Subject: Solar and hydraulic dinosaur kit

Hello,

We sell science construction kits to schools and toy shops, for children from ten up. For next spring we want a two-legged dinosaur that the child snaps together. It walks on sunlight alone, and water opens and shuts its mouth. It should teach gears, solar power and hydraulics, so the child must be able to see the water. We expect to sell 100,000 a year.

It must walk on a table or smooth paving inside a space 300 mm long, 220 mm high and 100 mm wide, mouth and all, and weigh under 180 g. The lesson book describes a 1.5 V, 0.3 W solar supply, so please keep to that, with no battery. We want it to walk on a clear day with the sun 40 degrees up, from whichever side it shines, at 30 steps a minute or more at the motor's rated load. The mouth should open at least 35 mm at the front. When a cloud stops it in mid stride, it must not fall over sideways.

Children build it at a kitchen table with a small screwdriver and side cutters. There should be no glue to spread and no soldering. They will also take it apart and build other things from the pieces, so joints must come apart by hand and go together again. It has to pass EN 71.

The pieces for one kit, without box and book, should cost us no more than 6 dollars.

We are an ordinary construction-toy firm, with a toolroom, a moulding shop, and printing and packing lines. Around us are suppliers of turned and pressed metal, die castings, wire goods, rubber, textiles, wood, foam, small motors and electronics.

Could you send us a concept and your reasons for it?

Kind regards,
Product manager, science kits

**Design reasoning**

**What 0.3 W has to do**

At 1.5 V the supply gives 200 mA in full sun. The robot comes to about 150 g, or 1.5 N. Lifting the body on 6 mm leg cranks takes at least 1.5 × 6 = 9 mN·m. With the legs' lean I estimate 12, plus 4 for the pivots and 2 for the pump: 18 mN·m at the peak.

**Decisions**

1. **One motor for legs and mouth.** A second motor for the mouth would need its own gears. Two motors at their rated 140 mA would also ask for 280 mA from a 200 mA panel. The cost aim points the same way. The motor is a bought coreless can, 7 × 14 mm.

2. **Spur gears, 342 to 1.** The stages are 30/8 × (36/8)³ = 342. The motor makes 1.2 mN·m per ampere and idles on 8 mA. At 140 mA and an estimated 55% efficiency, the output is 0.132 × 1.2 × 342 × 0.55 = 29.8 mN·m; I count on 29.
   - A worm of the same ratio, at about 30%, gives 16 mN·m at the same current, less than the peak.
   - A 200 to 1 spur train walks faster but gives 17 mN·m, also too little.
   - The 36-tooth wheels turn on two shafts 10.94 mm apart, so the train folds into a case 27 mm wide. A crown gear turns the drive from the lengthwise motor.
   - The spur stages' 8-tooth pinions are shifted outward, which leaves a rim of about 0.6 mm round the bore.

3. **Slow gears outside, fast ones inside.** On each flank a 24-tooth crank disc drives a 24-tooth leg crank through a 12-tooth idler. The child sees how the drive reaches the leg. Only gears at output speed or twice that are within reach of fingers.

4. **A leg guided by a link.** Thigh, shin and foot are pinned into one stiff leg. The crank lifts and advances it, and a 20.4 mm hip link steers its top. A slot guide would do the same with sliding friction, which this motor can't spare. The two cranks stand half a turn apart.

5. **Feet that cross the middle.** The foot bar's back is 26 to 32 mm from the middle plane. A foot that ended there would leave the weight outside it, and the robot would fall each time the other foot lifts. Two 50 mm bars reach inward from each foot, 18 mm past the middle. Shifting a weight from side to side would need another mechanism and more power.

6. **A closed column of water, no spring.** Each crank disc rocks a lever, and the two levers stroke one clear cylinder.
   - The disc's throw of 5.1 mm, a 15.3 mm arm and a 29.7 mm fork radius give about 20 mm at the fork and 18.7 mm along the cylinder.
   - A second cylinder of the same 6.4 mm bore lifts the head. A peg on each cheek swings the slotted jaw down at the same time.
   - The pump also draws the water back. Air pressure allows 0.1 × 32 = 3.2 N for that, against an estimated 0.5 N. A return spring would have to be compressed by the motor at every bite.
   - Stalled at mid stroke, the pump pushes with an estimated 3.9 N, or 1.2 bar. The linkage multiplies this near the ends of the stroke, so I design for 3 bar.
   - At 3 bar the mouth opens with about 9.7 × 18.7/42 = 4.3 N at its front. It shuts by suction, so the teeth pinch with only about 3.2 × 18.7/42 = 1.4 N, plus the head's own weight.

7. **Panel on the tail.** The 50 × 40 mm panel lies nearly level there. The back is taken by the pump and its levers. The panel's weight behind also balances the head in front.

8. **One grid, few pins.** Bars are 3.5 mm thick with 4 mm holes, many of them 7 mm apart.
   - Fixed pins have hexagon ends, 4.2 mm over the corners. Only the corners crush, so the fit tolerates moulding spread.
   - Pivot pins have split ends, with barbs that slope at the back so that they pull out again.
   - There are 69 pins of eight kinds, 41 of them alike.
   - Foot bars, hip links, tail links and tail stays serve both sides. This saves cavities, which the cost aim asks for.

**Materials and making, at 100,000 a year**

- *Bars, case, head, tray:* ABS, injection moulded in family moulds, one frame to a colour. It snaps, presses and colours well at low cost. Most bars have one flat back for a plain parting, and many have a pocket in it.
- *Most gears and pins:* moulded acetal, for low friction. The motor pinion, idlers and axle pins are PA6, because they run against acetal (at the hips, ABS) and unlike plastics wear less.
- *Cylinder barrels:* moulded SAN, clear so that the water shows. It is brittle, so nothing is pressed into it.
- *Piston seals:* NBR of 40 Shore A, compression moulded. Only a thin lip touches the bore.
- *Shafts:* drawn stainless wire, round and hexagon, sawn and tumbled. The hexagon drives without a turned or milled feature, which keeps it cheap.
- *Foam pads:* die cut from double-sided tape, so the panel needs no glue.
- *Bought:* motor with leads, panel with spring terminals, silicone tube 4 × 2 × 150 mm, two 2.2 × 9.5 mm tapping screws, ring terminals.

**Leads and tube**

The leads loop round a post in the case, so a tug doesn't reach the motor. They leave at the rear, run along the tail, and end in rings that push into the panel's springs. The tube presses into an open clip on the case.

**Order of building**

1. Put the lugs, tube clip and round shaft into the left case half, then the output shaft and two compound gears.
2. Add the motor with its pinion, the crown gear and the second journal. Oil, close and drive the two screws.
3. Fit the idlers, crank discs (tick to tick), links and rockers.
4. Oil and fill both cylinders and join them with the tube. Fit the pump, then hip brackets and tail.
5. Fit the neck bars with the mouth cylinder between them, then head, eyes, jaw and arms.
6. Fit the leg cranks by their timing holes, then the legs.
7. Build and fit the solar module. Push in the rings.

For service, two screws open the gearbox once the head, jaw, pump and tail are off. The tube pulls off its nozzles for refilling.

**Check against the brief**

- *Length 300 mm:* met, about 258 mm.
- *Height 220 mm:* met, 166 mm with the mouth half open and about 190 mm with the head fully raised.
- *Width 100 mm:* met, 89 mm over the toe pins.
- *Table or smooth paving:* to be tested. If the bare ABS soles slip, they need rubber.
- *Mass under 180 g:* met by estimate, 150 g; to be weighed.
- *1.5 V, 0.3 W, no battery:* met, one 1.5 V, 200 mA panel is the only source.
- *30 steps a minute:* met in full sun. The listed 6,000 rpm give 6,000/342 = 17.5 turns, or 35 steps, at rated load, and reckoned from the motor's 6 ohm it is (1.5 − 0.14 × 6)/0.0012 = 550 rad/s, still 31 steps. Missed with the sun 40 degrees up: the rated load takes 140 mA, and only about 129 mA is there. That needs a motor rated at about 100 mA, since the panel's voltage collapses near the 112 mA that sun from the side leaves, or the buyer's word that rated load counts in full sun only.
- *Sun 40 degrees up, from any side:* to be tested. The peak needs 88 mA, and 200 × sin 40° = 129 mA is there when the sun stands along the body. From the side, one of the panel's rails shades the cell next to it, and since the cells are in series, that cell limits the current. The rails therefore stand only 1.5 mm above the panel. This shades 1.5/tan 40° = 1.8 of the cell's 13.3 mm and leaves 129 × 11.5/13.3 = 112 mA. Rails that slope up to 5.9 mm above the panel would shade 5.4 mm on average and leave 129 × 7.9/13.3 = 77 mA, which stops the robot. Whether so thin a lip holds the panel and its springs has to be tested.
- *Mouth 35 mm:* met, 43 mm.
- *No sideways fall when stopped:* met with the foot flat, since either foot reaches 18 mm past the middle; to be tested while it rests on heel or toe. If it tips there, the toe bars must move toward the foot's ends.
- *Visible water:* met, through both clear barrels.
- *Simple tools, no glue or soldering:* met only if the rings come crimped to the motor's leads, which the order must ask for.
- *Rebuilding:* to be tested. Crushed corners lose some grip each time, and the legs' headed pins have steeper barbs that may not pull out by hand; if so, they need the pivot pins' 45 degree backs.
- *EN 71:* to be tested.
- *6 dollars:* not costed; suppliers' prices have to settle it before release. One motor, shared pieces, few pin kinds and sawn shafts serve it.

Weak spots: with all play taken up, the small gears' contact ratio is only about 1.08 by estimate, and has to be worked out with moulding tolerances before the moulds are cut. The leg cranks can tilt 1.6 degrees on their pins. Shade stops the robot at once.

design.py (build123d, millimetres) builds the pieces and their assembly, and ends with product, the parts list, where each made piece names the folder of its shop programs. Its other words: bodies: what moves as one, the first standing still; joins: how the copies of a body hold; joints: a tree, each at 0 in the pose drawn; loops: pins that close a linkage; couples: gears, screws, belts and cables; cables: drawn only; order: each copy with the way it comes from, and how far; show: about six seconds of the product at work; yearly: how many are made in a year; spec: the ratings, loads, sizes and flows of such a product; drives: what moves each axis; balances: it walks, flies, swims or balances. Part 1 of 3:

FILE: design.py
"""Solar hydraulic dinosaur: a snap-together walker. One solar motor drives both legs and, through a water line, the mouth."""
import math

from build123d import *


# Places on the flank are (x, height) from the output shaft, x toward the tail. Levels are distances from the middle plane.
# Flat pieces are drawn as the left one, in XY, with their outer face toward +Z.

# ---- The kit's bars, holes and pins
BAR = 3.5  # thickness of every bar
R = 3.5  # half a bar's width
PITCH = 7
HOLE = 4
COLLAR = 1  # gap that a pin's collar keeps between two bars
LAYER = BAR + COLLAR
SPACER = LAYER + COLLAR  # a long pin skips one layer
CRUSH = 0.2  # a pressed peg is a prism whose corners are this much larger than its round hole; only they give way, so it presses into ABS and acetal, never into SAN
RUN_D, BARB_D, RECESS_D, COLLAR_D, BOSS_D = 3.8, 4.6, 5.1, 5.4, 6.6
BARB_L, SPLIT, SEAT = 1.1, 1.4, 2.2  # a barb's length, the slit between two barbs, a pivot hole's bearing length
BARB_RAMP = 0.4  # height of the 45 degree back of a pivot pin's barb
PRONG, DISC_PRONG, PEG_BARB_D, PEG_FLOAT = 5.4, 4.2, 4.5, 0.3  # free length of a split peg in ABS and in acetal, its barbs, and how far its seat ends short of their crests
PEG_BARB_W, WINDOW_W = 1.5, 2  # width of a split peg's barb, and of the window under it, which leaves the mould's blade room to taper
HEAD_D, SHANK_D, HEADED_HOLE, AXLE_SEAT = 4.9, 4.25, 4.4, 5.6  # a headed pin, the hole that turns on it, and an axle pin's bearing length
HEADED_END, AXLE_END = (2.5, 3.6), (4.5, 4.5)  # lengths of their pressed hexagons and split stems
STEM_HOLE, STEM_BARB_D, STEM_SPLIT, STEM_TIP = 2.8, 3.4, 1.1, 1  # the stem snaps behind its socket
LEAD_IN, GRIP, TIP = 0.3, 2.9, 0.5  # a hole's chamfer, a seat's length without draft, a peg's tapered tip
PLAY, END_FLOAT = 0.2, 0.15
DRAFT, BEVEL = 1, 0.4
WALL, CORE_DEPTH = 1.5, 2  # walls and the pockets in the bars' backs
LEFT, RIGHT = -1, 1


def place(origin, angle, point):
    """Where a point of a piece lies when the piece stands at origin, turned by angle."""
    c, s = math.cos(math.radians(angle)), math.sin(math.radians(angle))
    return origin[0] + point[0] * c - point[1] * s, origin[1] + point[0] * s + point[1] * c


def seen_from(origin, angle, point):
    """The same point in the coordinates of a piece that stands at origin, turned by angle."""
    return place((0, 0), -angle, (point[0] - origin[0], point[1] - origin[1]))


def bearing(a, b):
    return math.degrees(math.atan2(b[1] - a[1], b[0] - a[0]))


def elbow(a, first, b, second):
    """The joint of two links of these lengths, from a and from b, left of the line a to b."""
    d = math.dist(a, b)
    return place(a, bearing(a, b) + math.degrees(math.acos((first**2 + d**2 - second**2) / (2 * first * d))), (first, 0))


def meshed(centre, teeth, angle, other, other_teeth):
    """The angle at which a second gear has a gap for each tooth of the first."""
    line = bearing(centre, other)
    return line + 180 + 180 / other_teeth - (angle - line) * teeth / other_teeth


# ---- Gearbox case
O = (0, 0)
CASE_W, FACE_WALL, PAD_W, TOWER_W = 13.5, 2, 9.7, 10
CASE_TOP, CASE_FRONT, CASE_REAR = 13.6, -40.7, 32.7
CASE = [(CASE_FRONT, 6.8), (CASE_FRONT, -11), (-33, -17.2), (-6, -17.2), (12.7, 3, 26), (CASE_REAR - 2.5, -13.6, 2.5), (CASE_REAR, CASE_TOP), (-21, CASE_TOP), (-29, 6.8)]
FRONT_PAD = [(-45, -7.6), (-34.2, -7.6), (-34.2, -0.4), (-28, -0.4), (-28, 12), (-45, 12)]
REAR_PAD = [(25.2, -1.3), (37, -1.3), (37, 18), (25.2, 18)]
BELLY_PAD = [(-45, -22), (-28, -22), (-28, -11.5), (-45, -11.5)]
TRUNNION = (28.9, 34.4)
TOWER = [(4, 12.6), (24.9, 12.6), (24.9, 24.2), (*TRUNNION, R), (16, 32), (4.7, 20)]
TOWER_FACET = [(1, 14.2), (9.5, 14.2), (17, 34), (1, 34)]
EAR_HOLE, TOWER_PEG, SPARE_PEG, BELLY_PEG, BELLY_BOSS = (-26.3, 11.2), (20.4, 28.2), (-31.5, 3.4), (-32, -14.3), (0, -15.1)
EAR = [(-28, 7), (-21, 12.4), (-19.5, 13), (-19.5, 14.7), (*EAR_HOLE, R)]
SIDE_SOCKET, PAD_SLOTS = (10.8, 13.2), [(-35, -31.8, -4.3, -2.9), (-32.7, -31.3, -12.5, -9.3)]
KEEL = [(-38.5, -12.2), (-30, -21.2), (-19.5, -21.2), (-15, -16.4), (-32.8, -16.4)]
SCREWS = [(-26.4, -4.4), (16, 6.6)]
SCREW_SEAT, SCREW_D, SCREW_L = 2, 2.2, 9.5
POSTS = [(18, -15.5), (-12, -10.5)]  # the halves' dowels; the leads loop round the first
LUG_NECK, LUG_HEAD = 2, 3.5  # half widths of the T by which a lug is trapped in the wall
NOSE_LUG_Z, TONGUE_Z, GUIDE_X, LEAD_EXIT = 0.5, 5, -3, -11
TUBE_D, TUBE_Z, LEAD_D = 4, 17.4, 0.9

# ---- Hidden gear train: 30/8 x (36/8)^3 = 342 to 1. Bores and teeth are oiled at assembly.
MODULE, PINION_T, WHEEL_T, CROWN_T, SHIFT = 0.5, 8, 36, 30, 0.5
WHEEL_FACE, PINION_FACE, GEAR_HUB, GEAR_HUB_D, GEAR_FLOAT = 1.5, 3.2, 0.7, 4.4, 0.1
GATE_SINK, GATE_WELL_R, GATE_WELL_D = 0.5, 3.5, 1.6  # how deep a gate lies under a close face; place and size of the output gear's gate well
HEX_AF, HEX_L, ROUND_D, ROUND_L, LOOSE_BORE = 1.7, 34, 2, 20, 2.08  # the hexagon is 2 over its corners, so one bore fits both shafts
CLOSER = 0.06  # the load parts the shafts by their play, 0.16, so their seats stand closer; the contact ratio stays above 1.08
COUNTER = place(O, -62, (MODULE * (PINION_T + WHEEL_T) / 2 - CLOSER, 0))
OUTPUT_Y, THIRD_Y, SECOND_Y, CROWN_Y, ROUND_Y = -6.4, -4.5, -1.55, 2.8, -10.5  # y of each wheel's left face
CROWN_R, CROWN_DISC, CROWN_TOOTH = (7.2, 8.2), 1.2, 1.2
MOTOR_ANGLE, MOTOR_FRONT, MOTOR_D, MOTOR_L, MOTOR_SHAFT, PINION_END = 25, 10.9, 7, 14, 1, 6
MOTOR_HUB = 0.8
JOURNAL_D, JOURNAL_PLAY, JOURNAL_W, COUPLING = 5, 0.1, 9, 3.4  # the journals and the hexagon that drives each crank disc

# ---- Outer gears: 24 - 12 - 24, so each leg steps once for each bite
OUTER_MODULE, IDLER_T, DISC_T, OUTER_SHIFT = 0.8, 12, 24, 0.25
OUTER_CENTRES = OUTER_MODULE * (IDLER_T + DISC_T) / 2
IDLERS = [place(O, 185, (OUTER_CENTRES, 0)), place(O, -45, (OUTER_CENTRES, 0))]
CRANK = place(IDLERS[1], -6, (OUTER_CENTRES, 0))
SPARE_AXLE = (-24.4, -11.7)
IDLER_W, IDLER_FLANGE, IDLER_FACE, GEAR_W, GEAR_FACE, DISC_D = 12.8, 0.9, 3.4, 13.9, 3.6, 21.2
DISC_W, CRANK_W = 20.1, 20.5  # outer faces
CRANK_TEETH_W = 14.4  # the leg cranks' teeth stand further off the flank, which they clear when the body's weight tilts them
DISC_THROW, LEG_THROW = 5.1, 6
DISC_ANGLE = 10  # with the mouth half open the rockers stand at mid stroke, not forward: so the mouth can shut, and the pump pauses while the body rises
# Timing: each disc's tick points at the flank's; a hole in each leg crank lies over the flank's, the left crank pin down and the right one up
TICK, TIMING_R, TIMING_D = (0.8, 0.3), 5.6, 2.4
IDLER_ANGLES = [meshed(O, DISC_T, DISC_ANGLE, c, IDLER_T) for c in IDLERS]
CRANK_ANGLE = meshed(IDLERS[1], IDLER_T, IDLER_ANGLES[1], CRANK, DISC_T) % (360 / DISC_T) - 45

# ---- Rockers and cylinders. Both pistons travel 18.7: the teeth close to 1 from the lip, and open to 43.
ROCKER, ROCKER_ARM, FORK, LINK_L = (-16.1, 10.6), 15.3, (0.8, 29.7), 16
ROCKER_W, ROCKER_FACE, FORK_W, LINK_W, LINK_T, TONGUE_T = 13.8, 19.7, 7, 20.4, 4.5, 1.8
DISC_PIN = place(O, DISC_ANGLE, (DISC_THROW, 0))
LINK_PIN = elbow(ROCKER, ROCKER_ARM, DISC_PIN, LINK_L)
ROCKER_ANGLE = bearing(ROCKER, LINK_PIN)
FORK_PIN = place(ROCKER, ROCKER_ANGLE, FORK)
DRIVER_ANGLE = bearing(TRUNNION, FORK_PIN)
BARREL_D, BARREL_L, BARREL_FLOOR, NOZZLE_D, NOZZLE_L, PASSAGE = 10.4, 37, 4.5, 3, 10, 1.3
BORE, DRIVER_ROD, JAW_ROD = 6.4, 40, 37.6
CAP_D, CAP_L, CAP_END, CAP_LUG, ROD_W, ROD_T = 12.6, 6.5, 1.3, 0.42, 4.4, 3
TUBE_BORE, TUBE_HOME, TUBE_FREE = 2, 4.5, 12  # where, behind a trunnion, the tube ends and where it is free
NOZZLE_BARB = 0.25
SEAL_L, SEAL_WALL, LIP_FREE, LIP_T, LIP_OVER = 6, 1.2, 2.3, 0.8, 0.2  # a cup seal, its wall round the knob, its lip's length and thickness, and how far the lip stands beyond the bore
TOWER_BOSS_W, CROSS_BAR_W, THROAT = 6.2, 16, 3.6
TRUNNION_GRIP, TRUNNION_NECK = 4.5, 3.5  # length of a trunnion pin's pressed hexagon, and the neck that stands clear above it

# ---- Legs
THIGH_HOLES = [(0, -PITCH), (0, -25.5), (PITCH, -39)]
KNEE = [(0, -39), (0, -46), (PITCH, -46)]
LEG_CRANK, ANKLE, FOOT = (-1.4, -57), [(-26, -93), (-19, -93)], (-22.5, -107)
SHIN_HOLES = [(-2.1, -63.8), (-11.2, -75.8), (-26, -86), (-19, -86)]
HIP, HIP_LINK_L = (40.5, 34.8), 20.4
SHIN_W = CRANK_W + COLLAR
THIGH_W = SHIN_W + LAYER
FOOT_HALF, FOOT_JOG, TOE_BAR_X, TOE_BAR_L, CLAW_HOLE, CLAW_LIFT = 40, 6, 24, 50, (0, 1.7), 10
BRACKET_PEGS, BRACKET_HOLE = [(29, 2.6), (29, 10.6)], (29, 19)


def stride(side):
    """Crank angle, crank pin, top of the thigh and the leg's angle; the cranks stand half a turn apart."""
    angle = CRANK_ANGLE + (180 if side == RIGHT else 0)
    pin = place(CRANK, angle, (LEG_THROW, 0))
    top = elbow(pin, math.hypot(*LEG_CRANK), HIP, HIP_LINK_L)
    return angle, pin, top, bearing(top, pin) - bearing(O, LEG_CRANK)


# ---- Neck, arms, head and jaw
INNER_W = PAD_W  # neck bars and hip brackets seat on the case's pads; tail frames
OUTER_W = INNER_W + LAYER  # arms, jaw plates, tail links
NECK, NECK_PEGS = (-48.5, -3.6), [(10.2, 0), (10.2, PITCH)]
NECK_TRUNNION, NECK_JAW, NECK_HEAD = 25.2, 45.2, 64.8  # heights above the shoulder
JAW_TRUNNION, JAW, HEAD = (place(NECK, 0, (0, h)) for h in (NECK_TRUNNION, NECK_JAW, NECK_HEAD))
ARM_L, FOREARM_L = 17.5, 8
ARM_ANGLE, HAND_ANGLE = {LEFT: -54, RIGHT: -82}, {LEFT: 57, RIGHT: 40}
HEAD_ANGLE, JAW_ANGLE, SKULL_TILT = 8.6, 43, -3.6
CHEEK_FRONT, CHEEK_TOP, CHEEK_REAR, CHEEK_PEG, CHEEK_JOG = (-13.5, 0), (-13.5, 22), (17.5, 0), (0, -6.8), 7
SKULL_HOLES, SKULL_EYE, SKULL_BEND = [(-22, 0), (-12.5, 0)], (12.5, 0), (21, 0)
SKULL_END = seen_from(CHEEK_TOP, SKULL_TILT, CHEEK_REAR)
SNOUT_CHIN, SNOUT_LIP, SNOUT_JOG = (-44.8, -14.5), (-44.8, -21.3), 7  # the snout shares the skull bar's origin
LIP_END = place(CHEEK_TOP, SKULL_TILT, SNOUT_LIP)
LIP_L, LIP_TILT, LIP_ROD = math.dist(CHEEK_FRONT, LIP_END), bearing(LIP_END, CHEEK_FRONT), (-25.5, 0)
SNOUT_W = COLLAR / 2
SKULL_W = SNOUT_W + SNOUT_JOG + LAYER
LIP_W = OUTER_W
CHEEK_W = LIP_W + LAYER
EYE, EYE_D, EYE_DEPTH, EYEBALL_D = (1.2, 16), 18.6, 7.5, 12.2
EYE_MOUNT = place(CHEEK_TOP, SKULL_TILT, SKULL_EYE)
EYE_W, LID_DEPTH, LID_PEGS = CHEEK_W + 0.5, 6, [(6.3, 4.6), (6.3, -4.6)]
SKULL_AT, SKULL_ANGLE = place(HEAD, HEAD_ANGLE, CHEEK_TOP), HEAD_ANGLE + SKULL_TILT
LIP_AT, LIP_ANGLE = place(HEAD, HEAD_ANGLE, CHEEK_FRONT), HEAD_ANGLE + LIP_TILT
ROD_PIN, JAW_PEG = place(LIP_AT, LIP_ANGLE, LIP_ROD), place(HEAD, HEAD_ANGLE, CHEEK_PEG)
JAW_CYLINDER_ANGLE = bearing(JAW_TRUNNION, ROD_PIN)
JAW_TIP, JAW_CHIN, JAW_HEEL, JAW_SLOT = (-47.3, 10.5), (-36.5, -0.8), (-31.6, 11.3), (9.5, 15.5)
JAW_TIE = (-33.6, 9.4)  # clears the jaw cylinder when the mouth is shut
LEVER_ANGLE, LEVER_Z = bearing(JAW, JAW_PEG) - JAW_ANGLE, 8.6
LEVER = [(3, -3.3), (JAW_SLOT[1], 0, 3.3), (3, 3.3)]
TEETH_W = OUTER_W - BAR

# ---- Tail and solar module
TAIL_LINK_L, TAIL_LINK_MID, UPPER_ANGLE, LOWER_ANGLE = 21.3, 15.3, 9, 14
TAIL_TOP, TAIL_MID = (place(BRACKET_HOLE, UPPER_ANGLE, (s, 0)) for s in (TAIL_LINK_L, TAIL_LINK_MID))
TAIL_LOW = place(BRACKET_PEGS[0], LOWER_ANGLE, (TAIL_LINK_L, 0))
TAIL_APEX, STAY_ANGLE, STAY_FRONT, STAY_REAR = (72.5, 28.6), 15, (-11.5, 0), [(7.5, 0), (15, 0)]
STAY_W = INNER_W - LAYER
TRAY_AT, TRAY_ANGLE = (45.5, 40), 3.4  # the middle of the tray's front wall
TRAY_L, TRAY_HALF, TRAY_RIM, TRAY_FLOOR, SKIRT = 63, 22, 3.5, -4, -8.5
TRAY_SOCKETS, RAIL_PEGS, RAIL_HOOK = [(36, 0), (50, 0)], [(59.5, 4.5), (59.5, 18.4)], (8, 12)
RAIL_BOTTOM, RAIL_HOLE = -1.6, 2.4
RAIL_LIP = 1.5  # how far the rails stand above the panel; higher ones shade too much of a cell when the sun is at the side
RAIL_EDGE = [(0, 5.5), (2.9, RAIL_BOTTOM), (18, RAIL_BOTTOM), (26.5, 2.6), (TRAY_L, 2.2)]  # its lower edge, from the side
HOOK_TOP, HOOK_INSET = -0.1, 0.2  # level of a hook's catch, and how much narrower than its window it is on each side
PANEL_FROM, PANEL_L, PANEL_B, PANEL_T = 2, 50, 40, 2.5
PAD_L, PAD_B, PAD_T, PAD_AT = 32, 10, 1, (28, 12)
PAD_Z = 1
SPRING_AT, SPRING_D, SPRING_L, SPRING_NOTCH = (56.5, 11.4, 1.3), 4, 6.4, 4.4
RING_D, RING_HOLE, RING_OFFSET, SLEEVE_D, TERMINAL_T, TERMINAL_L = 4.5, 2.2, 1.3, 2.2, 0.3, 15  # an M2 ring terminal, and how far behind its spring's axis it sits
TERMINAL_SLOT = (1.6, SPRING_AT[2] - RING_D / 2 - 0.3)  # half width and floor of its way through the rear wall
BEAM_HOLES = [seen_from(TRAY_AT, TRAY_ANGLE, place(TAIL_APEX, STAY_ANGLE, p)) for p in STAY_REAR]
BEAM_TIP = (92.5, -10)


# ---- Outlines and features that all mouldings share
def outline(corners, z=0):
    """The face inside a belt laid anticlockwise round corners (x, y) and wheels (x, y, r); a negative r is a hollow."""
    wheels = [(*c, 0)[:3] for c in corners]
    runs = []
    for a, b in zip(wheels, wheels[1:] + wheels[:1]):
        way = bearing(a, b) + math.degrees(math.asin((a[2] - b[2]) / math.dist(a[:2], b[:2])))
        runs.append((way, Vector(*place(a, way, (0, -a[2])), z), Vector(*place(b, way, (0, -b[2])), z)))
    edges = []
    for wheel, before, after in zip(wheels, runs[-1:] + runs, runs):
        if wheel[2]:
            turn = (after[0] - before[0]) % 360 - (360 if wheel[2] < 0 else 0)
            edges.append(Edge.make_three_point_arc(before[2], (*place(wheel, before[0] + turn / 2, (0, -wheel[2])), z), after[1]))
        edges.append(Edge.make_line(after[1], after[2]))
    return Face(Wire(edges))


def box(x0, x1, y0, y1, r=0):
    return [(x0 + r, y0 + r, r), (x1 - r, y0 + r, r), (x1 - r, y1 - r, r), (x0 + r, y1 - r, r)]


def disc(at, d):
    return Face(Wire.make_circle(d / 2, Plane(origin=(*at, 0))))


def polygon(sides, corners):
    return [place(O, 360 * k / sides, (corners / 2, 0)) for k in range(sides)]


def hexagon(across):
    return polygon(6, 2 * across / math.sqrt(3))


def grown(corners, by):
    """An outline moved outward (inward, if negative)."""
    return Face(outline(corners).outer_wire().offset_2d(by, kind=Kind.INTERSECTION))


def pad(shape, z0, z1, draft=DRAFT, mode=Mode.ADD):
    """Extrudes an outline from z0 to z1; it narrows on the way."""
    face = shape if isinstance(shape, Face) else outline(shape)
    body = extrude(face if face.normal_at().Z > 0 else -face, amount=abs(z1 - z0), taper=draft, mode=Mode.PRIVATE)
    add((body if z1 > z0 else body.mirror(Plane.XY)).moved(Pos(0, 0, z0)), mode=mode)


def pocket(shape, z0, z1, draft=DRAFT):
    pad(shape, z0, z1, draft, Mode.SUBTRACT)


def bosses(points, d, z0, z1, draft=DRAFT, mode=Mode.ADD):
    """Round features of diameter d at z0 that narrow toward z1."""
    height, start = abs(z1 - z0), (Align.CENTER, Align.CENTER, Align.MIN)
    with Locations(*[Location((*point[:2], z0), (0 if z1 > z0 else 180, 0, 0)) for point in points]):
        if draft:
            Cone(d / 2, d / 2 - height * math.tan(math.radians(draft)), height, align=start, mode=mode)
        else:
            Cylinder(d / 2, height, align=start, mode=mode)


def bores(points, z0=-30, z1=30, d=HOLE, draft=0):
    bosses(points, d, z0, z1, draft, Mode.SUBTRACT)


def spun(profile, points, z0, z1, mode):
    """Revolves a half section (r, s) at each point; s runs from the level z0 toward z1."""
    for point in points:
        turned(profile, at=Location((*point[:2], z0), (0 if z1 > z0 else 180, 0, 0)), mode=mode)


def pin_holes(points, back=0):
    """The kit's hole through a bar, chamfered at both mouths."""
    r, mouth = HOLE / 2, HOLE / 2 + LEAD_IN
    spun([(0, -8), (mouth + 0.15, -8), (mouth, 0), (r, LEAD_IN), (r, BAR - LEAD_IN), (mouth, BAR), (mouth + 0.15, BAR + 8), (0, BAR + 8)], points, back, back + BAR, Mode.SUBTRACT)


def sockets(points, mouth, end):
    """The same hole in a boss: a chamfer, a seat, and draft from there on."""
    r, seat, depth = HOLE / 2, LEAD_IN + GRIP, abs(end - mouth)
    floor = [(r, seat), (r - (depth - seat) / 20, depth)] if depth > seat else [(r, depth - 0.3), (r - 0.1, depth)]
    spun([(0, 0), (r + LEAD_IN, 0), (r, LEAD_IN), *floor, (0, depth)], points, mouth, end, Mode.SUBTRACT)


def snap_socket(point, mouth, end):
    """A headed pin's socket: the seat, a floor to stop on, and the stem's drafted hole, behind which the barbs open."""
    (grip, stem), r, recess = end, HOLE / 2, STEM_BARB_D / 2 + 0.15
    ledge = grip + stem - 0.05
    spun([(0, 0), (r + LEAD_IN, 0), (r, LEAD_IN), (r, grip - 0.2), (r - 0.05, grip), (STEM_HOLE / 2 + 0.04, grip), (STEM_HOLE / 2, ledge), (recess, ledge), (recess + 0.04, ledge + 3), (0, ledge + 3)],
         [point], mouth, mouth - ledge, Mode.SUBTRACT)


def lead_ins(points, mouth, way, d, size=LEAD_IN):
    """Chamfers the mouths of holes that run from that level upward (way 1) or downward (-1)."""
    spun([(0, 0), (d / 2 + size, 0), (d / 2 - 0.1, size + 0.1), (0, size + 0.1)], points, mouth, mouth + way, Mode.SUBTRACT)


def key_notch(point, angle, face):
    """The notch in a bar's face that marks which hole a pin takes."""
    pocket(outline(box(0, 3.4, -0.55, 0.55)).moved(Pos(*point, 0) * Rot(0, 0, angle)), face, face - 0.8)


def peg(at, length, hole=HOLE, sides=6):
    """A peg that presses into a round hole, along the z axis of its place."""
    section = polygon(sides, hole + CRUSH)
    add(extrude(outline(section), amount=length - TIP, mode=Mode.PRIVATE).moved(at))
    add(extrude(outline(section, length - TIP), amount=TIP, taper=25, mode=Mode.PRIVATE).moved(at))


def pegs(points, root, tip, hole=HOLE, sides=6):
    for point in points:
        peg(Location((*point[:2], root), (0 if tip > root else 180, 0, 0)), abs(tip - root), hole, sides)


def pivot_holes(points, back=0, seat=SEAT, d=HOLE):
    """Holes that turn on a pin, recessed for its barbs or its head."""
    r = d / 2
    spun([(0, -1), (r + LEAD_IN + 0.02, -1), (r + LEAD_IN, 0), (r, LEAD_IN), (r, seat), (RECESS_D / 2, seat), (RECESS_D / 2 + 0.06, seat + 6), (0, seat + 6)], points, back, back + seat, Mode.SUBTRACT)


def cored(shape, round_holes=(), back=0, depth=CORE_DEPTH):
    """A pocket in a bar's back that leaves a boss round each hole."""
    for face in outline(shape).cut(*[disc(p, 7.2) for p in round_holes]).faces() if round_holes else [outline(shape)]:
        pocket(face, back, back + depth)


def across(profile, along="x", half=60, middle=0):
    """A side profile (s, z), with s along x or y, drawn out across the piece."""
    plane = Plane.XZ.offset(-middle - half) if along == "x" else Plane.YZ.offset(middle - half)
    return Solid.extrude(plane * outline(profile), plane.z_dir * 2 * half)


def jogged(back, along, thick=BAR):
    """Trims the piece to a bar whose back runs through these (s, z) points."""
    add(across([*back, *[(s, z + thick) for s, z in back[::-1]]], along), mode=Mode.INTERSECT)


def bevel(part, size=BEVEL):
    """Breaks the edges between a bar's outer face and its sides."""
    faces = part.faces()
    sides = {e for f in faces if abs(f.normal_at().Z) < 0.1 for e in f.edges()}
    chamfer([e for f in faces if f.normal_at().Z > 0.3 for e in f.edges() if e in sides], size)


def turned(profile, axis=Axis.Z, at=Location(), mode=Mode.ADD):
    """Revolves a half section: (r, z) about Z, or (x, r) about X."""
    section = Plane.XZ * outline(profile) if axis == Axis.Z else outline(profile)
    add(Solid.revolve(section, 360, axis).moved(at), mode=mode)


def side_peg(start, way, length, d=RUN_D):
    turned([(0, 0), (d / 2, 0), (d / 2, length - LEAD_IN), (d / 2 - LEAD_IN, length), (0, length)], at=Plane(origin=start, z_dir=way).location)


def barb_windows(at, angle, z0, z1):
    """The two openings under a split peg's barbs, through which the mould reaches them; they widen downward."""
    window = extrude(-outline(box(1.68, 2.7, -WINDOW_W / 2, WINDOW_W / 2), z1), amount=z1 - z0, taper=-0.6, mode=Mode.PRIVATE)
    return [window.moved(Pos(*at, 0) * Rot(0, 0, angle + turn)) for turn in (0, 180)]


def split_peg(at, angle, back, root, prong):
    """A moulded-on pivot whose slit ends round, under its root. A prong closes by 0.27, which strains ABS by 1.3% and acetal by 2.2%; the barbs' backs slope, so the part pulls off."""
    spot, r, barb, top = Pos(*at, 0) * Rot(0, 0, angle), RUN_D / 2, root + prong, root + prong + 1
    turned([(0, root), (r + 0.02, root), (r - 0.04, barb), (r - 0.3, top), (0, top)], at=spot)
    add(barb_windows(at, angle, back, barb), mode=Mode.SUBTRACT)
    head = Solid.revolve(Plane.XZ * outline([(0, barb - 0.4), (r - 0.3, barb - 0.4), (PEG_BARB_D / 2, barb), (r - 0.2, top), (0, top)]), 360, Axis.Z)
    add(Compound((head & Solid.make_box(6, PEG_BARB_W, 2, Plane((-3, -PEG_BARB_W / 2, barb - 0.5)))).solids()).moved(spot))
    slit = [(0, root - 0.05, SPLIT / 2 - 0.05), (SPLIT / 2 + 0.02, top + 0.1), (-SPLIT / 2 - 0.02, top + 0.1)]
    add(across(slit, half=r + 0.2).moved(spot), mode=Mode.SUBTRACT)


def gear(module, teeth, shift=0, addendum=1, backlash=0.07, flare=0):
    """An involute gear's face, 20 degrees, with one tooth on +x; under the base circle each flank flares out by so much."""
    pitch, pressure = module * teeth / 2, math.radians(20)
    base, tip, root = pitch * math.cos(pressure), pitch + module * (addendum + shift), pitch - module * (1.25 - shift)

    def half(r):
        roll = math.acos(min(base / r, 1))
        thick = module * (math.pi / 2 + 2 * shift * math.tan(pressure)) - backlash
        return math.degrees(thick / (2 * pitch) + math.tan(pressure) - pressure - math.tan(roll) + roll)

    low, foot = max(base, root), half(root) + math.degrees(flare / root)
    flank = [low, (2 * low + tip) / 3, tip]
    edges = []
    for k in range(teeth):
        def spot(r, angle):
            return place(O, 360 * k / teeth + angle, (r, 0))
        edges += [Edge.make_three_point_arc(*[spot(r, way * half(r)) for r in flank]) for way in (-1, 1)]
        edges += [Edge.make_line(spot(tip, -half(tip)), spot(tip, half(tip))), Edge.make_line(spot(root, foot), spot(root, 360 / teeth - foot))]
        if root < base:
            edges += [Edge.make_line(spot(root, way * foot), spot(low, way * half(low))) for way in (-1, 1)]
    return Face(Wire(edges))


def other_hand(piece):
    with BuildPart() as p:
        add(piece.mirror(Plane.YZ))
    return p.part


# ---- Pins. Each has its pressed end below z = 0, except the trunnion pin, which has it above.
PIN_END = BAR - 0.05


def shank(length):
    """A collar; on long pins two, with a waist between them."""
    c, w = COLLAR_D / 2, 2.1
    waist = [(c, COLLAR), (w, COLLAR), (w, length - COLLAR), (c, length - COLLAR)] if length > 2 else []
    turned([(0, 0), (c, 0), *waist, (c, length), (0, length)])


def fixed_pin(gap):
    with BuildPart() as p:
        pegs([O], 0, -PIN_END)
        shank(gap)
        pegs([O], gap, gap + PIN_END)
    return p.part


def pivot_pin(gap):
    """Its barbs are narrow enough to pass the hole once the prongs have closed by 0.36. Their backs slope, so it pulls out again for the kit's next build."""
    r, barb = RUN_D / 2, gap + SEAT + END_FLOAT
    top, foot = barb + BARB_L, barb - PLAY / 2
    crest = foot + BARB_RAMP
    with BuildPart() as barbs:
        turned([(0, foot), (r, foot), (BARB_D / 2, crest), (BARB_D / 2, crest + 0.1), (r - 0.1, top), (0, top)])
        pad(box(-3, 3, -1.2, 1.2), foot, top, 0, Mode.INTERSECT)
    with BuildPart() as p:
        pegs([O], 0, -PIN_END)
        shank(gap - PLAY)
        turned([(0, gap - PLAY), (r, gap - PLAY), (r, barb + 0.2), (r - 0.15, top), (0, top)])
        add(barbs.part)
        pocket(box(-SPLIT / 2, SPLIT / 2, -3, 3), top, gap - 2.2, 0)
    return p.part


def pin_head(start, under, d=SHANK_D):
    """A round shank and its slotted head."""
    top = under + BARB_L
    bosses([O], d, start, under, 0)
    turned([(0, under), (HEAD_D / 2, under), (HEAD_D / 2, top - 0.3), (HEAD_D / 2 - 0.3, top), (0, top)])
    pocket(box(-0.5, 0.5, -3, 3), top, top - 0.6, 0)


def headed_pin(seat, end):
    """A solid pivot for the legs. It goes in from outside, stops on its socket's floor."""
    (grip, stem), r = end, STEM_HOLE / 2 - 0.05
    barb, tip = -grip - stem, -grip - stem - STEM_TIP
    with BuildPart() as barbs:
        turned([(0, tip), (r - 0.1, tip), (STEM_BARB_D / 2, barb - 0.3), (STEM_BARB_D / 2, barb - 0.15), (r - 0.1, barb + 0.04), (0, barb + 0.04)])
        pad(box(-2, 2, -0.6, 0.6), tip, barb + 1, 0, Mode.INTERSECT)
    with BuildPart() as p:
        pegs([O], 0, -grip)
        turned([(0, tip), (r - 0.2, tip), (r, barb - 0.3), (r, -grip), (0, -grip)])
        add(barbs.part)
        pocket(box(-STEM_SPLIT / 2, STEM_SPLIT / 2, -2, 2), tip, -grip, 0)
        pin_head(0, PLAY + seat + END_FLOAT)
    return p.part


def make_headed_pin():
    return headed_pin(SEAT, HEADED_END)


def make_axle_pin():
    return headed_pin(AXLE_SEAT, AXLE_END)


def make_rod_pin():
    """Nothing pulls on it, since the lip rails trap the jaw rod between them; so it has no stem."""
    with BuildPart() as p:
        pegs([O], 0, -PIN_END)
        pin_head(0, PLAY + SEAT + END_FLOAT)
    return p.part


def make_trunnion_pin():
    """Pressed into a tower up to its head; the barrel turns on its plain nose. The tower's inner face is at z = 0."""
    with BuildPart() as p:
        pegs([O], TRUNNION_GRIP, 0)
        side_peg((0, 0, 0), (0, 0, -1), GRIP)
        pin_head(TRUNNION_GRIP, CASE_W - TOWER_BOSS_W, TRUNNION_NECK)
    return p.part


def make_short_pin():
    return fixed_pin(COLLAR)


def make_long_pin():
    return fixed_pin(SPACER)


def make_pivot_pin():
    return pivot_pin(COLLAR)


def make_long_pivot_pin():
    return pivot_pin(SPACER)


# ---- Gearbox
# Place, way of the barbs and root of each split peg; a loaded peg has its slit along the load
PEG_WELL, PEG_ROOT = 6.8, 11.2  # the idlers' pegs rise from wells, which lengthen their prongs and clear the pips of the idlers' gates
CASE_PEGS = [(IDLERS[0], 90, PEG_ROOT), (IDLERS[1], -25, PEG_ROOT), (ROCKER, 0, CASE_W)]
INSIDE_W = CASE_W - FACE_WALL
CRADLE = Pos(*COUNTER, 0) * Rot(0, 0, MOTOR_ANGLE)


def case_half(side):
    """Both halves as the left one lies: the parting at z = 0, the flank up."""
    under_pad = PAD_W - WALL
    with BuildPart() as room:
        pad(grown(CASE, -WALL), 0, INSIDE_W)
        for step in (FRONT_PAD, REAR_PAD, BELLY_PAD):
            pocket(grown(step, WALL), CASE_W, under_pad)
    with BuildPart() as tower:
        pad(TOWER, TOWER_W, CASE_W)
        pocket(TOWER_FACET, CASE_W, CASE_W - 1.7)
        bosses([TRUNNION], BOSS_D, TOWER_W, TOWER_BOSS_W)
    with BuildPart() as p:
        pad(CASE, 0, CASE_W)
        for step in (FRONT_PAD, REAR_PAD, BELLY_PAD):
            pocket(step, CASE_W, PAD_W)
        add(tower.part)
        add(across([(CASE_TOP - 1, 0), (CASE_TOP, 0), (CASE_TOP + 0.6, TOWER_W), (CASE_TOP - 1, TOWER_W)], "y", 10.3, 14.5))
        pad(EAR, TOWER_W, CASE_W)
        pad(KEEL, 0, 2.5)
        add(room.part, mode=Mode.SUBTRACT)
        # Pegs and bosses that take the kit's bars
        pegs([place(NECK, 0, q) for q in NECK_PEGS] + [*BRACKET_PEGS, SPARE_PEG, BELLY_PEG], PAD_W, INNER_W + BAR - 0.4)
        bosses(BRACKET_PEGS[:1], RUN_D + 0.08, PAD_W, OUTER_W + BAR - 0.3, 0.5)  # locates the lower tail link
        pegs([TOWER_PEG], CASE_W, CASE_W + BAR - 0.2)
        bosses([BELLY_BOSS], BOSS_D, CASE_W, 20.3)
        sockets([BELLY_BOSS], 20.3, CASE_W)
        bosses([SPARE_AXLE], BOSS_D, INSIDE_W, CASE_W - BAR)
        sockets([SPARE_AXLE, EAR_HOLE], CASE_W, CASE_W - BAR)
        bosses([SIDE_SOCKET], BOSS_D, TOWER_W - 0.3, CASE_W + 0.8)
        sockets([SIDE_SOCKET], CASE_W + 0.8, CASE_W + 0.8 - GRIP)
        bosses([CRANK], 6.8, INSIDE_W, CASE_W - AXLE_END[0] - 1.2)
        bosses([CRANK], 5.2, INSIDE_W, CASE_W - sum(AXLE_END) + 0.05)
        snap_socket(CRANK, CASE_W, AXLE_END)
        relief = CASE_W - TOWER_BOSS_W - TRUNNION_GRIP + 0.1
        spun([(0, 0), (HEADED_HOLE / 2, 0), (HEADED_HOLE / 2 - 0.04, relief), (HOLE / 2, relief + 0.2), (HOLE / 2, 8), (0, 8)], [TRUNNION], CASE_W, TOWER_BOSS_W, Mode.SUBTRACT)
        for slot in PAD_SLOTS:
            pocket(box(*slot), CASE_W, CASE_W - 1)
        # Timing marks
        pocket(outline(box(DISC_D / 2 + 0.4, DISC_D / 2 + 2.4, -TICK[0] / 2, TICK[0] / 2)).moved(Rot(0, 0, DISC_ANGLE)), CASE_W, CASE_W - TICK[1])
        bores([place(CRANK, CRANK_ANGLE, (0, TIMING_R))], CASE_W, CASE_W - 1, TIMING_D, DRAFT)
        # Backing of the idlers' wells, and seats of the two shafts
        bosses(IDLERS, PEG_WELL + 2.6, INSIDE_W, PEG_ROOT - WALL)
        bosses([O], JOURNAL_D + 2.8, INSIDE_W, JOURNAL_W + 1.1)
        bores([O], JOURNAL_W + 1.1, CASE_W, JOURNAL_D + JOURNAL_PLAY, 0.5)
        lead_ins([O], JOURNAL_W + 1.1, 1, JOURNAL_D + JOURNAL_PLAY)
        seat = (-THIRD_Y + PINION_FACE if side == LEFT else CROWN_Y + CROWN_DISC + GEAR_HUB) + GEAR_FLOAT
        bosses([COUNTER], 4.8, INSIDE_W, seat)
        floor = (-ROUND_Y if side == LEFT else ROUND_Y + ROUND_L) + 0.1
        bores([COUNTER], floor, seat, ROUND_D + 0.02, -0.5)
        lead_ins([COUNTER], seat, 1, ROUND_D + 0.1)
        if side == RIGHT:
            bosses([(-5.6, 4.4)], 2.6, INSIDE_W, SECOND_Y + WHEEL_FACE + 0.3, 0.5)  # keeps the second gear in mesh
        # Motor cradle: two saddles, each with a rib that the screws crush on the can, and two end stops
        saddles, can = (MOTOR_FRONT + 3, MOTOR_FRONT + MOTOR_L - 4), MOTOR_D / 2
        for x in saddles:
            pad(outline(box(x - 0.7, x + 0.7, -4.9, 4.9)).moved(CRADLE), INSIDE_W, 0, 0.5)
        add(Solid.make_cylinder(can, MOTOR_L, Plane.YZ.offset(MOTOR_FRONT)).moved(CRADLE), mode=Mode.SUBTRACT)
        add([across([(-0.4, can + 0.1), (0, can - CRUSH / 2), (0.4, can + 0.1)], "y", 0.5, x).moved(CRADLE) for x in saddles])
        for x, top in ((MOTOR_FRONT - 0.65, INSIDE_W), (MOTOR_FRONT + MOTOR_L + 0.65, under_pad)):
            pad(outline(box(x - 0.65, x + 0.65, -2.5, 2.5)).moved(CRADLE), top, 2, 0.5)
        # Dowels and screws
        bosses(POSTS[:1], 4.8, INSIDE_W, 0)
        bosses(POSTS[1:], 3.4 if side == LEFT else 4.8, INSIDE_W, 0)
        if side == LEFT:
            for at in POSTS:
                side_peg((*at, 0), (0, 0, -1), 2.3, 2.4)
            bores(POSTS[:1], CASE_W, 1.5, 2.4, 0.5)
            bosses(SCREWS, 4.8, INSIDE_W, 0)
            bores(SCREWS, 0, INSIDE_W - 0.5, 1.8, 0.5)
        else:
            bores(POSTS[:1], 0, CASE_W, 2.5, 0.5)
            bores(POSTS[1:], 0, INSIDE_W - 0.5, 2.5, 0.5)
            lead_ins(POSTS, 0, 1, 2.5)
            bosses(SCREWS, 7.2, INSIDE_W, 0)
            bores(SCREWS, CASE_W, SCREW_SEAT, 5, 0.5)
            bores(SCREWS, d=SCREW_D + PLAY)
        # Notches in the rim for the lugs and the leads
        notch = [(-0.05 - LEAD_IN, 0), (BAR + 0.05 + LEAD_IN, 0), (BAR + 0.05, LEAD_IN), (BAR + 0.05, LUG_NECK + 0.05), (-0.05, LUG_NECK + 0.05), (-0.05, LEAD_IN)]
        for x, z in ((CASE_FRONT, NOSE_LUG_Z), (CASE_REAR, TONGUE_Z)):
            add(across(notch, "y", 2, x).moved(Pos(0, z, 0)), mode=Mode.SUBTRACT)
        add(across(notch, "x", 2, CASE_TOP).moved(Pos(GUIDE_X, 0, 0)), mode=Mode.SUBTRACT)
        pocket(box(CASE_REAR - 2, CASE_REAR + 2, LEAD_EXIT - 0.6, LEAD_EXIT + 0.6), 0, 1.2, 0)
        # Idler wells and split pegs
        bores(IDLERS, CASE_W, IDLER_W - PLAY, 12.4)
        bores(IDLERS, IDLER_W - PLAY, PEG_ROOT, PEG_WELL, DRAFT)
        for at, way, root in CASE_PEGS:
            split_peg(at, way, INSIDE_W - 0.5 if at == ROCKER else 4, root, PRONG)
    return p.part


def make_case_left():
    return case_half(LEFT)


def make_case_right():
    return other_hand(case_half(RIGHT))


def lug(length):
    """An insert whose T is trapped in the case wall; the wall's outside is at x = 0."""
    behind = -WALL - 0.1
    tee = [(0.1 + LEAD_IN, R), (0.1, R - LEAD_IN), (0.1, LUG_NECK), (behind, LUG_NECK), (behind, LUG_HEAD - LEAD_IN), (behind - LEAD_IN, LUG_HEAD), (behind - 1.2, LUG_HEAD)]
    pad([*tee, *[(x, -y) for x, y in tee[::-1]], (length - 1.5, 1.5 - R, 1.5), (length - 1.5, R - 1.5, 1.5)], 0, BAR)


def make_nose_lug():
    with BuildPart() as p:
        lug(10)
        pin_holes([(6, 0)])
    return p.part


def make_tail_tongue():
    with BuildPart() as p:
        lug(20)
        pin_holes([(9.5, 0), (9.5 + PITCH, 0)])
    return p.part


def make_tube_guide():
    """An open clip: the filled tube is pressed into it from above."""
    with BuildPart() as p:
        lug(7.4)
        bores([(TUBE_Z - CASE_TOP, 0)], BAR, 0, TUBE_D + 0.5, DRAFT)
        pocket(box(TUBE_Z - CASE_TOP, 9, -1.5, 1.5), BAR, 0)
    return p.part


def small_pinion():
    """Shifted outward, which leaves a rim of 0.6 round the bore; the wheel gives the backlash."""
    return gear(MODULE, PINION_T, SHIFT, 0.86, 0.02)


def large_wheel():
    return gear(MODULE, WHEEL_T, -SHIFT, backlash=0.12, flare=0.1)


def loose_bore(low, high):
    bores([O], d=LOOSE_BORE)
    lead_ins([O], low, 1, LOOSE_BORE, 0.15)
    lead_ins([O], high, -1, LOOSE_BORE, 0.15)


def make_motor_pinion():
    """Pressed on against a flat, until the shaft's end is flush."""
    with BuildPart() as p:
        pad(gear(MODULE, PINION_T, 0.3, 0.95, 0.04), 0, PINION_FACE, 0)
        bosses([O], 3.2, 0, -MOTOR_HUB, 0)
        pocket(polygon(4, (MOTOR_SHAFT - 0.1) * math.sqrt(2)), -1, 4, 0)  # the shaft crushes four flats
        lead_ins([O], -MOTOR_HUB, 1, MOTOR_SHAFT - 0.1)
    return p.part


def make_crown_gear():
    """Teeth and pinion point to +z."""
    (inner, outer), top = CROWN_R, CROWN_Y - (THIRD_Y + WHEEL_FACE + GEAR_HUB + GEAR_FLOAT)
    tooth = across([(-0.5, 0), (0.5, 0), (0.12, CROWN_TOOTH), (-0.12, CROWN_TOOTH)], "y", (outer - inner) / 2 - 0.03, (inner + outer) / 2 - 0.03)
    with BuildPart() as p:
        bosses([O], 2 * outer, 0, -CROWN_DISC, 0)
        bosses([O], 3.8, -CROWN_DISC, -CROWN_DISC - GEAR_HUB)
        with PolarLocations(0, CROWN_T):
            add(tooth)
        pad(small_pinion(), 0, top, 0)
        loose_bore(-CROWN_DISC - GEAR_HUB, top)
    return p.part


def make_compound_gear():
    with BuildPart() as p:
        pad(large_wheel(), 0, WHEEL_FACE, 0)
        pad(small_pinion(), 0, -PINION_FACE, 0)
        bosses([O], GEAR_HUB_D, WHEEL_FACE, WHEEL_FACE + GEAR_HUB)
        loose_bore(-PINION_FACE, WHEEL_FACE + GEAR_HUB)
        pocket(box(0, GEAR_HUB_D, -0.6, 0.6), WHEEL_FACE + GEAR_HUB, WHEEL_FACE + GEAR_HUB - GATE_SINK, 0)  # lets oil into the bore, and keeps the gate's pip off the thrust face
    return p.part


def make_output_gear():
    """Pressed along the hexagon until its hub meets the left journal."""
    hub = -JOURNAL_W - OUTPUT_Y
    with BuildPart() as p:
        pad(large_wheel(), 0, WHEEL_FACE, 0)
        bosses([O], GEAR_HUB_D, 0, hub)
        pocket(hexagon(HEX_AF - 0.05), hub, WHEEL_FACE, 0)
        lead_ins([O], WHEEL_FACE, -1, HEX_AF)
        bores([(GATE_WELL_R, 0)], WHEEL_FACE, WHEEL_FACE - GATE_SINK, GATE_WELL_D, 5 * DRAFT)  # keeps the gate's pip under the face that the second gear runs against
    return p.part


def make_hexagon_shaft():
    with BuildPart() as p:
        pad(hexagon(HEX_AF), -HEX_L / 2, HEX_L / 2, 0)
    return p.part


def make_round_shaft():
    with BuildPart() as p:
        bosses([O], ROUND_D, 0, ROUND_L, 0)
    return p.part


def make_journal():
    """Drawn at its level in the case. The shaft's end stops on the socket's floor, the crank disc on the shoulder."""
    tip = DISC_W - PLAY
    with BuildPart() as p:
        bosses([O], 6.6, JOURNAL_W, JOURNAL_W + 1, 0)
        bosses([O], JOURNAL_D, JOURNAL_W + 1, GEAR_W, 0.5)
        pad(hexagon(COUPLING), GEAR_W, tip - TIP, 0)
        pad(hexagon(COUPLING), tip - TIP, tip, 25)
        pocket(hexagon(HEX_AF - 0.04), JOURNAL_W, HEX_L / 2, 0)
        lead_ins([O], JOURNAL_W, 1, HEX_AF)
    return p.part


def make_idler():
    with BuildPart() as p:
        bosses([O], 12, 0, IDLER_FLANGE, 0)
        pad(gear(OUTER_MODULE, IDLER_T, OUTER_SHIFT, backlash=0.12), IDLER_FLANGE, IDLER_FLANGE + IDLER_FACE, 0)
        pivot_holes([O], seat=PEG_ROOT + PRONG - PEG_FLOAT - IDLER_W)
    return p.part


def toothed_disc(back, top):
    pad(gear(OUTER_MODULE, DISC_T, -OUTER_SHIFT, backlash=0.12), GEAR_FACE, back, 0)
    bosses([O], DISC_D, GEAR_FACE, top)
    bores([O], back, top - WALL, 14.6, DRAFT)


def make_crank_disc():
    top = DISC_W - GEAR_W
    with BuildPart() as p:
        toothed_disc(0, top)
        bosses([O], 6, top - WALL, 0)
        ribs = outline(polygon(3, 4 * COUPLING / math.sqrt(3) - 2 * CRUSH))  # three of the journal's corners are crushed
        pocket((outline(hexagon(COUPLING + 0.04)) & ribs).face(), 0, top, 0)
        lead_ins([O], 0, 1, COUPLING + 0.2)
        split_peg((DISC_THROW, 0), 90, top - WALL, top, DISC_PRONG)
        pocket(box(DISC_D / 2 - 1.8, DISC_D / 2 + 1, -TICK[0] / 2, TICK[0] / 2), top, top - TICK[1])
    return p.part


def make_crank_gear():
    """Its bore runs through the whole hub, so the leg's overhung load tilts it by 1.6 degrees at most."""
    top, hub, land, pin = CRANK_W - GEAR_W, CASE_W + PLAY - GEAR_W, SHIN_W - PLAY - GEAR_W, (LEG_THROW, 0)
    with BuildPart() as p:
        toothed_disc(CRANK_TEETH_W - GEAR_W, top)
        bosses([pin], BOSS_D, top - WALL + 0.1, GEAR_FACE + 0.1)
        bosses([pin], 4.7, top - WALL + 0.1, land - sum(HEADED_END) + 0.05)
        bosses([O], 7.8, top - WALL + 0.1, hub)
        bosses([pin], 6, top, land)
        pivot_holes([O], hub, AXLE_SEAT, HEADED_HOLE)
        snap_socket(pin, land, HEADED_END)
        bores([(0, TIMING_R), (0, -TIMING_R)], top, top - WALL, TIMING_D, 0.5)
    return p.part


def make_motor():
    """Coreless motor; the can's face on the shaft's side is at z = 0."""
    with BuildPart() as p:
        bosses([O], MOTOR_D, 0, -MOTOR_L, 0)
        chamfer(p.edges().filter_by(GeomType.CIRCLE), 0.3)
        bores([O], 0, 2 - MOTOR_L, MOTOR_SHAFT + 0.06)
    return p.part


def make_motor_shaft():
    with BuildPart() as p:
        bosses([O], MOTOR_SHAFT, 2.1 - MOTOR_L, MOTOR_FRONT - PINION_END, 0)
    return p.part


def make_screw():
    """TAPPING 2.2x9.5, pan head with a cross recess."""
    with BuildPart() as p:
        turned([(0, -SCREW_L), (0.2, -SCREW_L), (SCREW_D / 2, 1.8 - SCREW_L), (SCREW_D / 2, 0), (2.1, 0), (2.1, 1.1), (1.4, 1.8), (0, 1.8)])
        for arm in (box(-1.1, 1.1, -0.25, 0.25), box(-0.25, 0.25, -1.1, 1.1)):
            pocket(arm, 1.8, 0.7, 0)
    return p.part


# ---- Rockers and hydraulics. The rocker is drawn at its levels.
EYE_LEVEL, EYE_T = LINK_W + TONGUE_T + PLAY, 3.4
ROCKER_BACK = [(-10, ROCKER_W), (17, ROCKER_W), (23, FORK_W), (40, FORK_W)]
ROCKER_ARM_PLAN = [(4.5, 5.2), (11.8, 4.4), (ROCKER_ARM, 0, R), (18.4, 9), (12, 13), (4.5, 12)]
ROCKER_ARM_BACK = [(3, 16.2), (7.2, 16.2), (11.3, EYE_LEVEL), (25, EYE_LEVEL)]


def make_rocker_left():
    blade = [(0, 0, 3.6), (6.2, 5.5), (7.6, 12), (5, 22), (4.6, 33), (-3, 33), (-7.6, 29, R), (-3.6, 22)]
    with BuildPart() as arm:
        pad(ROCKER_ARM_PLAN, 16.2, 26)
        add(across([*ROCKER_ARM_BACK, (25, EYE_LEVEL + 2.8), (10.6, EYE_LEVEL + 2.8), (6.6, ROCKER_FACE), (3, ROCKER_FACE)]), mode=Mode.INTERSECT)
    with BuildPart() as p:
        pad(blade, FORK_W, ROCKER_FACE)
        add(across([*ROCKER_BACK, (40, FORK_W + BAR), (25, FORK_W + BAR), (19, ROCKER_FACE), (-10, ROCKER_FACE)], "y"), mode=Mode.INTERSECT)
        add(arm.part)
        pocket([(-1.9, 4.4), (3.6, 4.4), (4.8, 7), (5.6, 12), (4.6, 16), (-1.9, 16)], ROCKER_W, ROCKER_FACE - WALL)
        bosses([(ROCKER_ARM, 0)], BOSS_D, EYE_LEVEL + 2, EYE_LEVEL + EYE_T)
        pivot_holes([O], ROCKER_W, CASE_W + PRONG - PEG_FLOAT - ROCKER_W)
        pivot_holes([(ROCKER_ARM, 0)], EYE_LEVEL, EYE_T - 0.6)
        pin_holes([FORK, (-7.6, 29)], FORK_W)
        # The rod's cross bar springs in and out through a flared throat; the slit frees the fork's thin prong
        x, y, half = *FORK, THROAT / 2 + 0.03
        pocket([(x - half, y), (x + half, y), (x + half, y + 1.8), (x + half + 0.8, y + 3.8), (x - half - 0.8, y + 3.8), (x - half, y + 1.8)], FORK_W + BAR, FORK_W, 0.5)
        pocket(box(x - 0.4, x + 1.4, y - 7.5, y), ROCKER_FACE, FORK_W)
    return p.part


def make_rocker_right():
    return other_hand(make_rocker_left())


def make_rocker_link():
    with BuildPart() as p:
        pad([(0, 0, 4.8), (5.5, 6.5, 12), (LINK_L - 4.4, -4.4), (LINK_L - 4.4, 4.4), (5.5, -6.5, 12)], 0, LINK_T)
        bevel(p)
        pad([(LINK_L - 6, -R), (LINK_L, 0, R), (LINK_L - 6, R)], 0, TONGUE_T)
        cored(box(4, LINK_L - 6.2, -3.1, 3.1, 1), depth=3)
        pivot_holes([O], seat=DISC_W + DISC_PRONG - PEG_FLOAT - LINK_W)
        side_peg((LINK_L, 0, TONGUE_T), (0, 0, 1), PLAY + EYE_T)  # trapped behind the rocker's eye
        pocket(box(LINK_L - 3, LINK_L + 3, -0.5, 0.5), TONGUE_T + PLAY + EYE_T, TONGUE_T + EYE_T - 0.6)
    return p.part

def barrel():
    """Along +x from its trunnion, nozzle behind; two lugs catch the cap."""
    r, n = BARREL_D / 2, NOZZLE_D / 2
    turned([(-NOZZLE_L, 0), (BARREL_L, 0), (BARREL_L, r), (BARREL_FLOOR - WALL, r), (1.5, 2.6), (-3.2, 2.6), (-3.8, n),
            (2.2 - NOZZLE_L, n), (2 - NOZZLE_L, n + NOZZLE_BARB), (-NOZZLE_L, n)], Axis.X)
    catch = BARREL_L + CAP_END - 4.2
    ring = Solid.revolve(outline([(catch, r - 0.5), (catch + 2.4, r - 0.5), (catch + 2.4, r - 0.1), (catch + 0.4, r + CAP_LUG), (catch, r + CAP_LUG)]), 360, Axis.X)
    add((ring & across(box(0, BARREL_L, -BARREL_D, BARREL_D), half=1.3)).solids())


def waterway():
    """The room inside a barrel: the bore with its lead-in for the seal's lip, and the passage to the nozzle."""
    r = BORE / 2
    return ([(-3, 0), (BARREL_L + 1, 0), (BARREL_L + 1, r + 0.5), (BARREL_L, r + 0.5), (BARREL_L - 1, r), (BARREL_FLOOR, r), (BARREL_FLOOR, 1.1), (-3, 1)],
            [(-NOZZLE_L - 1, 0), (-3, 0), (-3, PASSAGE / 2 - 0.05), (-NOZZLE_L - 1, PASSAGE / 2 + 0.03)])


def make_driving_barrel():
    """Its sockets run loose on the trunnion pins."""
    with BuildPart() as p:
        barrel()
        for way in (1, -1):
            bosses([O], BOSS_D, 0, way * (TOWER_BOSS_W - PLAY))
            sockets([O], way * (TOWER_BOSS_W - PLAY), way * (TOWER_BOSS_W - PLAY - GRIP))
        for room in waterway():
            turned(room, Axis.X, mode=Mode.SUBTRACT)
    return p.part


def make_jaw_barrel():
    """Its hexagon sockets slip over two pivot pins, which their barbs and collars keep in the neck bars."""
    face = INNER_W - COLLAR
    with BuildPart() as p:
        barrel()
        for way in (1, -1):
            bosses([O], 6.9, 0, way * face)
            pocket(polygon(6, HOLE + CRUSH + 0.2), way * face, way * (face - BAR - 0.1), 0.5)
            lead_ins([O], way * face, -way, HOLE)
            bores([O], way * (face - BAR - 0.1), way * 2.8, 2.6, 0.5)
        for room in waterway():
            turned(room, Axis.X, mode=Mode.SUBTRACT)
    return p.part


def make_tube_end():
    """The tube where it is stretched over a nozzle, in the barrel's coordinates."""
    grip, wall = NOZZLE_D / 2 - 0.04, 0.8
    inside = [(-TUBE_FREE, TUBE_BORE / 2), (-NOZZLE_L - 0.3, grip), (-NOZZLE_L, grip), (2 - NOZZLE_L, grip + NOZZLE_BARB), (2.2 - NOZZLE_L, grip), (-TUBE_HOME, grip)]
    outside = [(-TUBE_HOME, grip + wall), (2 - NOZZLE_L, grip + NOZZLE_BARB + wall), (-TUBE_FREE, TUBE_D / 2)]
    with BuildPart() as p:
        turned(inside + outside, Axis.X)
    return p.part


def make_barrel_cap():
    """Closed end up. The rod passes its slot; the barrel's lugs snap into its two windows."""
    with BuildPart() as p:
        bosses([O], CAP_D, 0, CAP_L, 0.5)
        bevel(p, 0.6)
        bores([O], 0, CAP_L - CAP_END, BARREL_D + 0.2, 0.5)
        pocket(box(-CAP_D, ROD_W / 2 + 0.15, -ROD_T / 2 - 0.15, ROD_T / 2 + 0.15), CAP_L, 0, 0.5)
        for window in outline(box(-1.5, 1.5, -8, 8)).cut(disc(O, BARREL_D - 0.6)).faces():
            pocket(window, CAP_L, CAP_L - 4.3, 0)
    return p.part


def piston(length):
    """A rod along -x from its eye, with a knob for the seal and two flanges that keep it square in the bore."""
    face = SEAL_L - length
    for way in (1, -1):
        pad(box(face + 1, -1, -ROD_W / 2, ROD_W / 2), 0, way * ROD_T / 2)
    flange, knob = BORE / 2 - 0.15, BORE / 2 - SEAL_WALL
    turned([(face - 2.8, 0), (face + 1.4, 0), (face + 1.3, flange), (face + 0.05, flange), (face, knob - 0.3), (face - 1, knob - 0.3), (face - 1, knob), (face - 2.3, knob), (face - 2.8, knob - 0.5)], Axis.X)
    turned([(face + 4.7, 0), (face + 6.1, 0), (face + 6, flange), (face + 4.8, flange)], Axis.X)


def make_driving_rod():
    """Each fork snaps in between two collars of the cross bar, which so keeps the rockers from splaying and takes their tilting moment off their pegs."""
    r, neck, inner, outer = COLLAR_D / 2, RUN_D / 2, FORK_W - 0.15, FORK_W + BAR + 0.15
    bar = [(0, 0), (r, 0), (r, inner), (neck, inner), (neck, outer), (r - 0.1, outer), (r - 0.1, CROSS_BAR_W - BEVEL), (r - 0.1 - BEVEL, CROSS_BAR_W), (0, CROSS_BAR_W)]
    with BuildPart() as p:
        piston(DRIVER_ROD)
        for way in (1, -1):
            spun(bar, [O], 0, way, Mode.ADD)
    return p.part


def make_jaw_rod():
    face = LIP_W - PLAY
    with BuildPart() as p:
        piston(JAW_ROD)
        for way in (1, -1):
            pad([(0, 0, 3), (8.5, 0, 3)], 0, way * ROD_T / 2)
            bosses([O], BOSS_D, 0, way * face)
            sockets([O], way * face, way * (face - PIN_END))
            bores([O], way * (face - PIN_END), way * 0.8, 3, 0.5)
            bosses([(8.5, 0)], 5.6, 0, way * 4.5)
            bores([(8.5, 0)], way * 4.5, 0, 2.6, 0.5)
    return p.part


def make_piston_seal():
    """A cup of 40 Shore A that snaps over the rod's knob. Only its free lip touches the oiled bore, with 0.7 N all round; the water presses it tighter."""
    r, knob, root = BORE / 2, BORE / 2 - SEAL_WALL, SEAL_L - LIP_FREE
    with BuildPart() as p:
        turned([(knob - 0.3, 0), (r - PLAY, 0), (r - PLAY, root), (r + LIP_OVER, SEAL_L - 0.5), (r + LIP_OVER, SEAL_L - 0.35), (r - 0.1, SEAL_L), (r + LIP_OVER - LIP_T, SEAL_L),
                (r - PLAY - LIP_T, root), (0, root), (0, 2.8), (knob - 0.5, 2.8), (knob, 2.3), (knob, 1), (knob - 0.3, 1)])
    return p.part


# ---- Legs. Thigh and shin have their origin at the top of the thigh.
def make_thigh_left():
    with BuildPart() as p:
        pad([(0, 0, R), (-R, -9), (-6.2, -16), (-6.8, -38), (*KNEE[1], R), (*KNEE[2], R), (PITCH, -39, R), (R, -31)], 0, BAR)
        bevel(p)
        cored([(-2.1, -11), (-4.6, -16.4), (-4.6, -21.4), (2, -21.4), (2, -11)], depth=1.2)
        pivot_holes([O], d=HEADED_HOLE)
        pin_holes(THIGH_HOLES + KNEE)
        key_notch(KNEE[1], 90, BAR)
    return p.part


def make_thigh_right():
    return other_hand(make_thigh_left())


def make_shin_left():
    with BuildPart() as p:
        pad([(*KNEE[0], R), (-4.9, -50.5), (-29.5, -82), (*ANKLE[0], R), (*ANKLE[1], R), (-15.3, -85.6), (-2, -69.8), (3, -67.8), (4.4, -63.8), (2.6, -58), (4.2, -51.4), (*KNEE[2], R)], 0, BAR)
        bevel(p)
        pocket([(-6.6, -56.6), (-25.6, -81), (-21.4, -81.6), (-6.2, -62)], BAR, WALL)
        side_peg((-16.5, -89, BAR / 2), (1, 0, 0), 4.6, 3.2)
        pivot_holes([LEG_CRANK], d=HEADED_HOLE)
        pin_holes(KNEE + ANKLE + SHIN_HOLES)
    return p.part


def make_shin_right():
    return other_hand(make_shin_left())


FOOT_BACK = [(-50, FOOT_JOG), (-14.5, FOOT_JOG), (-9.5, 0), (9.5, 0), (14.5, FOOT_JOG), (50, FOOT_JOG)]
TOE_BAR_HOLES = [(way * TOE_BAR_X + d, 0) for way in (-1, 1) for d in (-PITCH / 2, PITCH / 2)]
